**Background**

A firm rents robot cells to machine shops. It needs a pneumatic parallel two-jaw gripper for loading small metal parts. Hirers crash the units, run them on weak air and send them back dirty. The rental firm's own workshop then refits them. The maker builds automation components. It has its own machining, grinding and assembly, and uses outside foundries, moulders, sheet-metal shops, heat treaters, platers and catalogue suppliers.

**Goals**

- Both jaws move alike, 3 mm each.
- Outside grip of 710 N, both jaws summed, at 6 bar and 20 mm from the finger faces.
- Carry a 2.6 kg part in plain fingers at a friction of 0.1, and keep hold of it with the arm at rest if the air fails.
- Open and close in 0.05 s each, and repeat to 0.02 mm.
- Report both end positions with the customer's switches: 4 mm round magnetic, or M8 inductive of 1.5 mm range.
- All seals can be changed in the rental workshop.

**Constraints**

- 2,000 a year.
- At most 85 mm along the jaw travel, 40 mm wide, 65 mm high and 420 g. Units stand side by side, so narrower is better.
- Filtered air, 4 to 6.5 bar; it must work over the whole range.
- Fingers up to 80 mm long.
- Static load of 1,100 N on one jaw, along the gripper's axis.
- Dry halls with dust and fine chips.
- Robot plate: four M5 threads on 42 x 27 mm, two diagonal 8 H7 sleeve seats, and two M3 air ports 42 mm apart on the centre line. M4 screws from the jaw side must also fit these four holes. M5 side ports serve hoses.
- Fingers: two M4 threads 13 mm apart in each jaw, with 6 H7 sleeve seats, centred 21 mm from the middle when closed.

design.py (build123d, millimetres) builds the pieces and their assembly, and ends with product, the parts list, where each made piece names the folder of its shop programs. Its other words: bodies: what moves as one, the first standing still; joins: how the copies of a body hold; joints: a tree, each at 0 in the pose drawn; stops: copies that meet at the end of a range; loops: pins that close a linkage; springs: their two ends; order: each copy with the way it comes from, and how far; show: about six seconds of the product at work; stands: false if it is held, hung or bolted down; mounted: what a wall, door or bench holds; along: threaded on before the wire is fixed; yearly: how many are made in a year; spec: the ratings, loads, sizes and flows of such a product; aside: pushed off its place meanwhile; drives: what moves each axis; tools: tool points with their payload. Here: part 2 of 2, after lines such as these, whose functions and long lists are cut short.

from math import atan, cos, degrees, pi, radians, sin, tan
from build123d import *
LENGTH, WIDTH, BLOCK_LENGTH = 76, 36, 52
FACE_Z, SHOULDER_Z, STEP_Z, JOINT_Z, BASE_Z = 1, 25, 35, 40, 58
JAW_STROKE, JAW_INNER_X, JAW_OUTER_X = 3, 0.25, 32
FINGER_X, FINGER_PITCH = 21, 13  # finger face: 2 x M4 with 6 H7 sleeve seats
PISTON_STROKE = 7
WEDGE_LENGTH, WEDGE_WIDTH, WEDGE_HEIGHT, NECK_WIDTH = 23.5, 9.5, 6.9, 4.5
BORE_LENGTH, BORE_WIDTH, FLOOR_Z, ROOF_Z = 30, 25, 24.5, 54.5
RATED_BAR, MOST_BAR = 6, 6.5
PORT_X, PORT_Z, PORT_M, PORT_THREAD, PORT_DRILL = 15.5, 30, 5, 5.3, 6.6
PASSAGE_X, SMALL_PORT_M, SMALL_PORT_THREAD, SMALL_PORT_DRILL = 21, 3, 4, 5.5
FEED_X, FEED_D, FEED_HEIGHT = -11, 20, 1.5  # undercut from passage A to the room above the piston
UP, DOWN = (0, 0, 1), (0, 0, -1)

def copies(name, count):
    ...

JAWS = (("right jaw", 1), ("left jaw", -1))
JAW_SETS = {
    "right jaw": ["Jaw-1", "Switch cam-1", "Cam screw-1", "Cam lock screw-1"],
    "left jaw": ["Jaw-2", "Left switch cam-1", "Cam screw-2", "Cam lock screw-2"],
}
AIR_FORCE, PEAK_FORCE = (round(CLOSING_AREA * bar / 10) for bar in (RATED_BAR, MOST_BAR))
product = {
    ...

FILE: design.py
    "order": [
        {"put": ["Housing-1"]},
        {"put": ["Stem seal-1"], "from": DOWN, "travel": 25},
        *[step for name, s in JAWS for step in (
            {"group": name, "steps": [
                {"put": JAW_SETS[name][:1]},
                *[{"put": [copy], "from": [s, 0, 0], "travel": 20} for copy in JAW_SETS[name][1:]]]},
            {"put": [f"@{name}"], "from": [s, 0, 0], "travel": 40})],
        # With the jaws flush with the housing's ends, and the stem already in its guide, the wings enter and draw the jaws in
        {"put": ["Wedge hook-1"], "from": DOWN, "travel": 48, "aside": {copy: [s * WEDGE_LENGTH / 2, 0, 0] for name, s in JAWS for copy in JAW_SETS[name]}},
        {"put": ["Hub seal-1"], "from": UP, "travel": 10},
        {"put": ["Cover seal-1"], "from": UP, "travel": 15},
        {"put": ["Closing spring-1"], "from": UP, "travel": 30},
        {"group": "piston", "steps": [
            {"put": ["Piston-1"]},
            {"put": copies("Magnet", 4)[:2], "from": [0, -1, 0], "travel": 6},
            {"put": copies("Magnet", 4)[2:], "from": [0, 1, 0], "travel": 6},
            {"put": ["Piston seal-1"], "from": UP, "travel": 8}]},
        {"put": ["@piston"], "from": UP, "travel": 25},  # a fixture backs the wedge and presses the spring until the screw is tight
        {"put": ["Piston screw-1"], "from": UP, "travel": 28},
        {"put": [*copies("Passage seal", 2), *copies("Centring sleeve", 2)], "from": UP, "travel": 25},
        {"put": ["Spring housing-1"], "from": UP, "travel": 25},
        {"put": copies("Housing screw", 4), "from": UP, "travel": 32},
        {"put": copies("Gauge plug", 2), "from": UP, "travel": 8},
        {"put": ["Groove stop-1"], "from": UP, "travel": 25},
        {"put": ["Stop screw-1"], "from": [0, -1, 0], "travel": 6},
        {"put": ["Cover plate-1"], "from": DOWN, "travel": 8},
        {"put": copies("Plate screw", 4), "from": DOWN, "travel": 8},
        {"put": [*copies("Port plug", 2), "Grease plug-1", "Purge plug-1", "Type plate-1"], "from": [0, -1, 0], "travel": 8},
        {"put": ["Grease plug-2"], "from": [0, 1, 0], "travel": 8},
        *[step for i, (_, s) in enumerate(JAWS, 1) for step in (
            {"put": [f"Sensor clamp base-{i}"], "from": [s, 0, 0], "travel": 16},
            {"put": [f"Sensor clamp cap-{i}"], "from": [s, 0, 0], "travel": 12},
            {"put": [f"Clamp screw-{2 * i - 1}", f"Clamp screw-{2 * i}"], "from": [s, 0, 0], "travel": 20})],
    ],
    "show": [
        {"move": {"stroke": PISTON_STROKE}, "seconds": 1.5},
        {"move": {"stroke": 0}, "seconds": 1.5},
        {"move": {"stroke": PISTON_STROKE}, "seconds": 0.8},
        {"move": {"stroke": PISTON_STROKE / 3}, "seconds": 0.7},
        {"move": {"stroke": PISTON_STROKE}, "seconds": 0.8},
        {"move": {"stroke": 0}, "seconds": 0.7},
    ],
    "stands": False, "mounted": ["Spring housing-1"],  # in use its base is bolted to the robot's adapter plate
    "spec": {
        "size": [LENGTH, WIDTH, BASE_Z], "grams": 370,
        # The grip is the sum of both jaws, which move alike. It is made on the closing stroke, where the spring helps the air
        "work": [{"drive": "stroke", "by": "fluid", "out": "right jaw", "travel": JAW_STROKE, "newtons": 710, "rated": AIR_FORCE}],
        "loads": [{"on": "Jaw-1", "newtons": 1100, "way": UP, "at": [FINGER_X, 0, 0]}, {"in": "Spring housing-1", "bar": MOST_BAR}, {"in": "Housing-1", "bar": MOST_BAR}],
        "mates": [["Spring housing-1", "M5"], ["Jaw-1", "M4"], ["Jaw-2", "M4"]],
        "flows": [
            {"of": "air", "bar": RATED_BAR, "in": [-PASSAGE_X, 0, BASE_Z - 1], "out": [-BORE_LENGTH / 2 - 1, 0, ROOF_Z - FEED_HEIGHT / 2], "bore": 1.5},
            {"of": "air", "bar": RATED_BAR, "in": [PASSAGE_X, 0, BASE_Z - 1], "out": [BORE_LENGTH / 2 - 3, 0, PORT_Z], "bore": 1.5},
        ],
    },
}
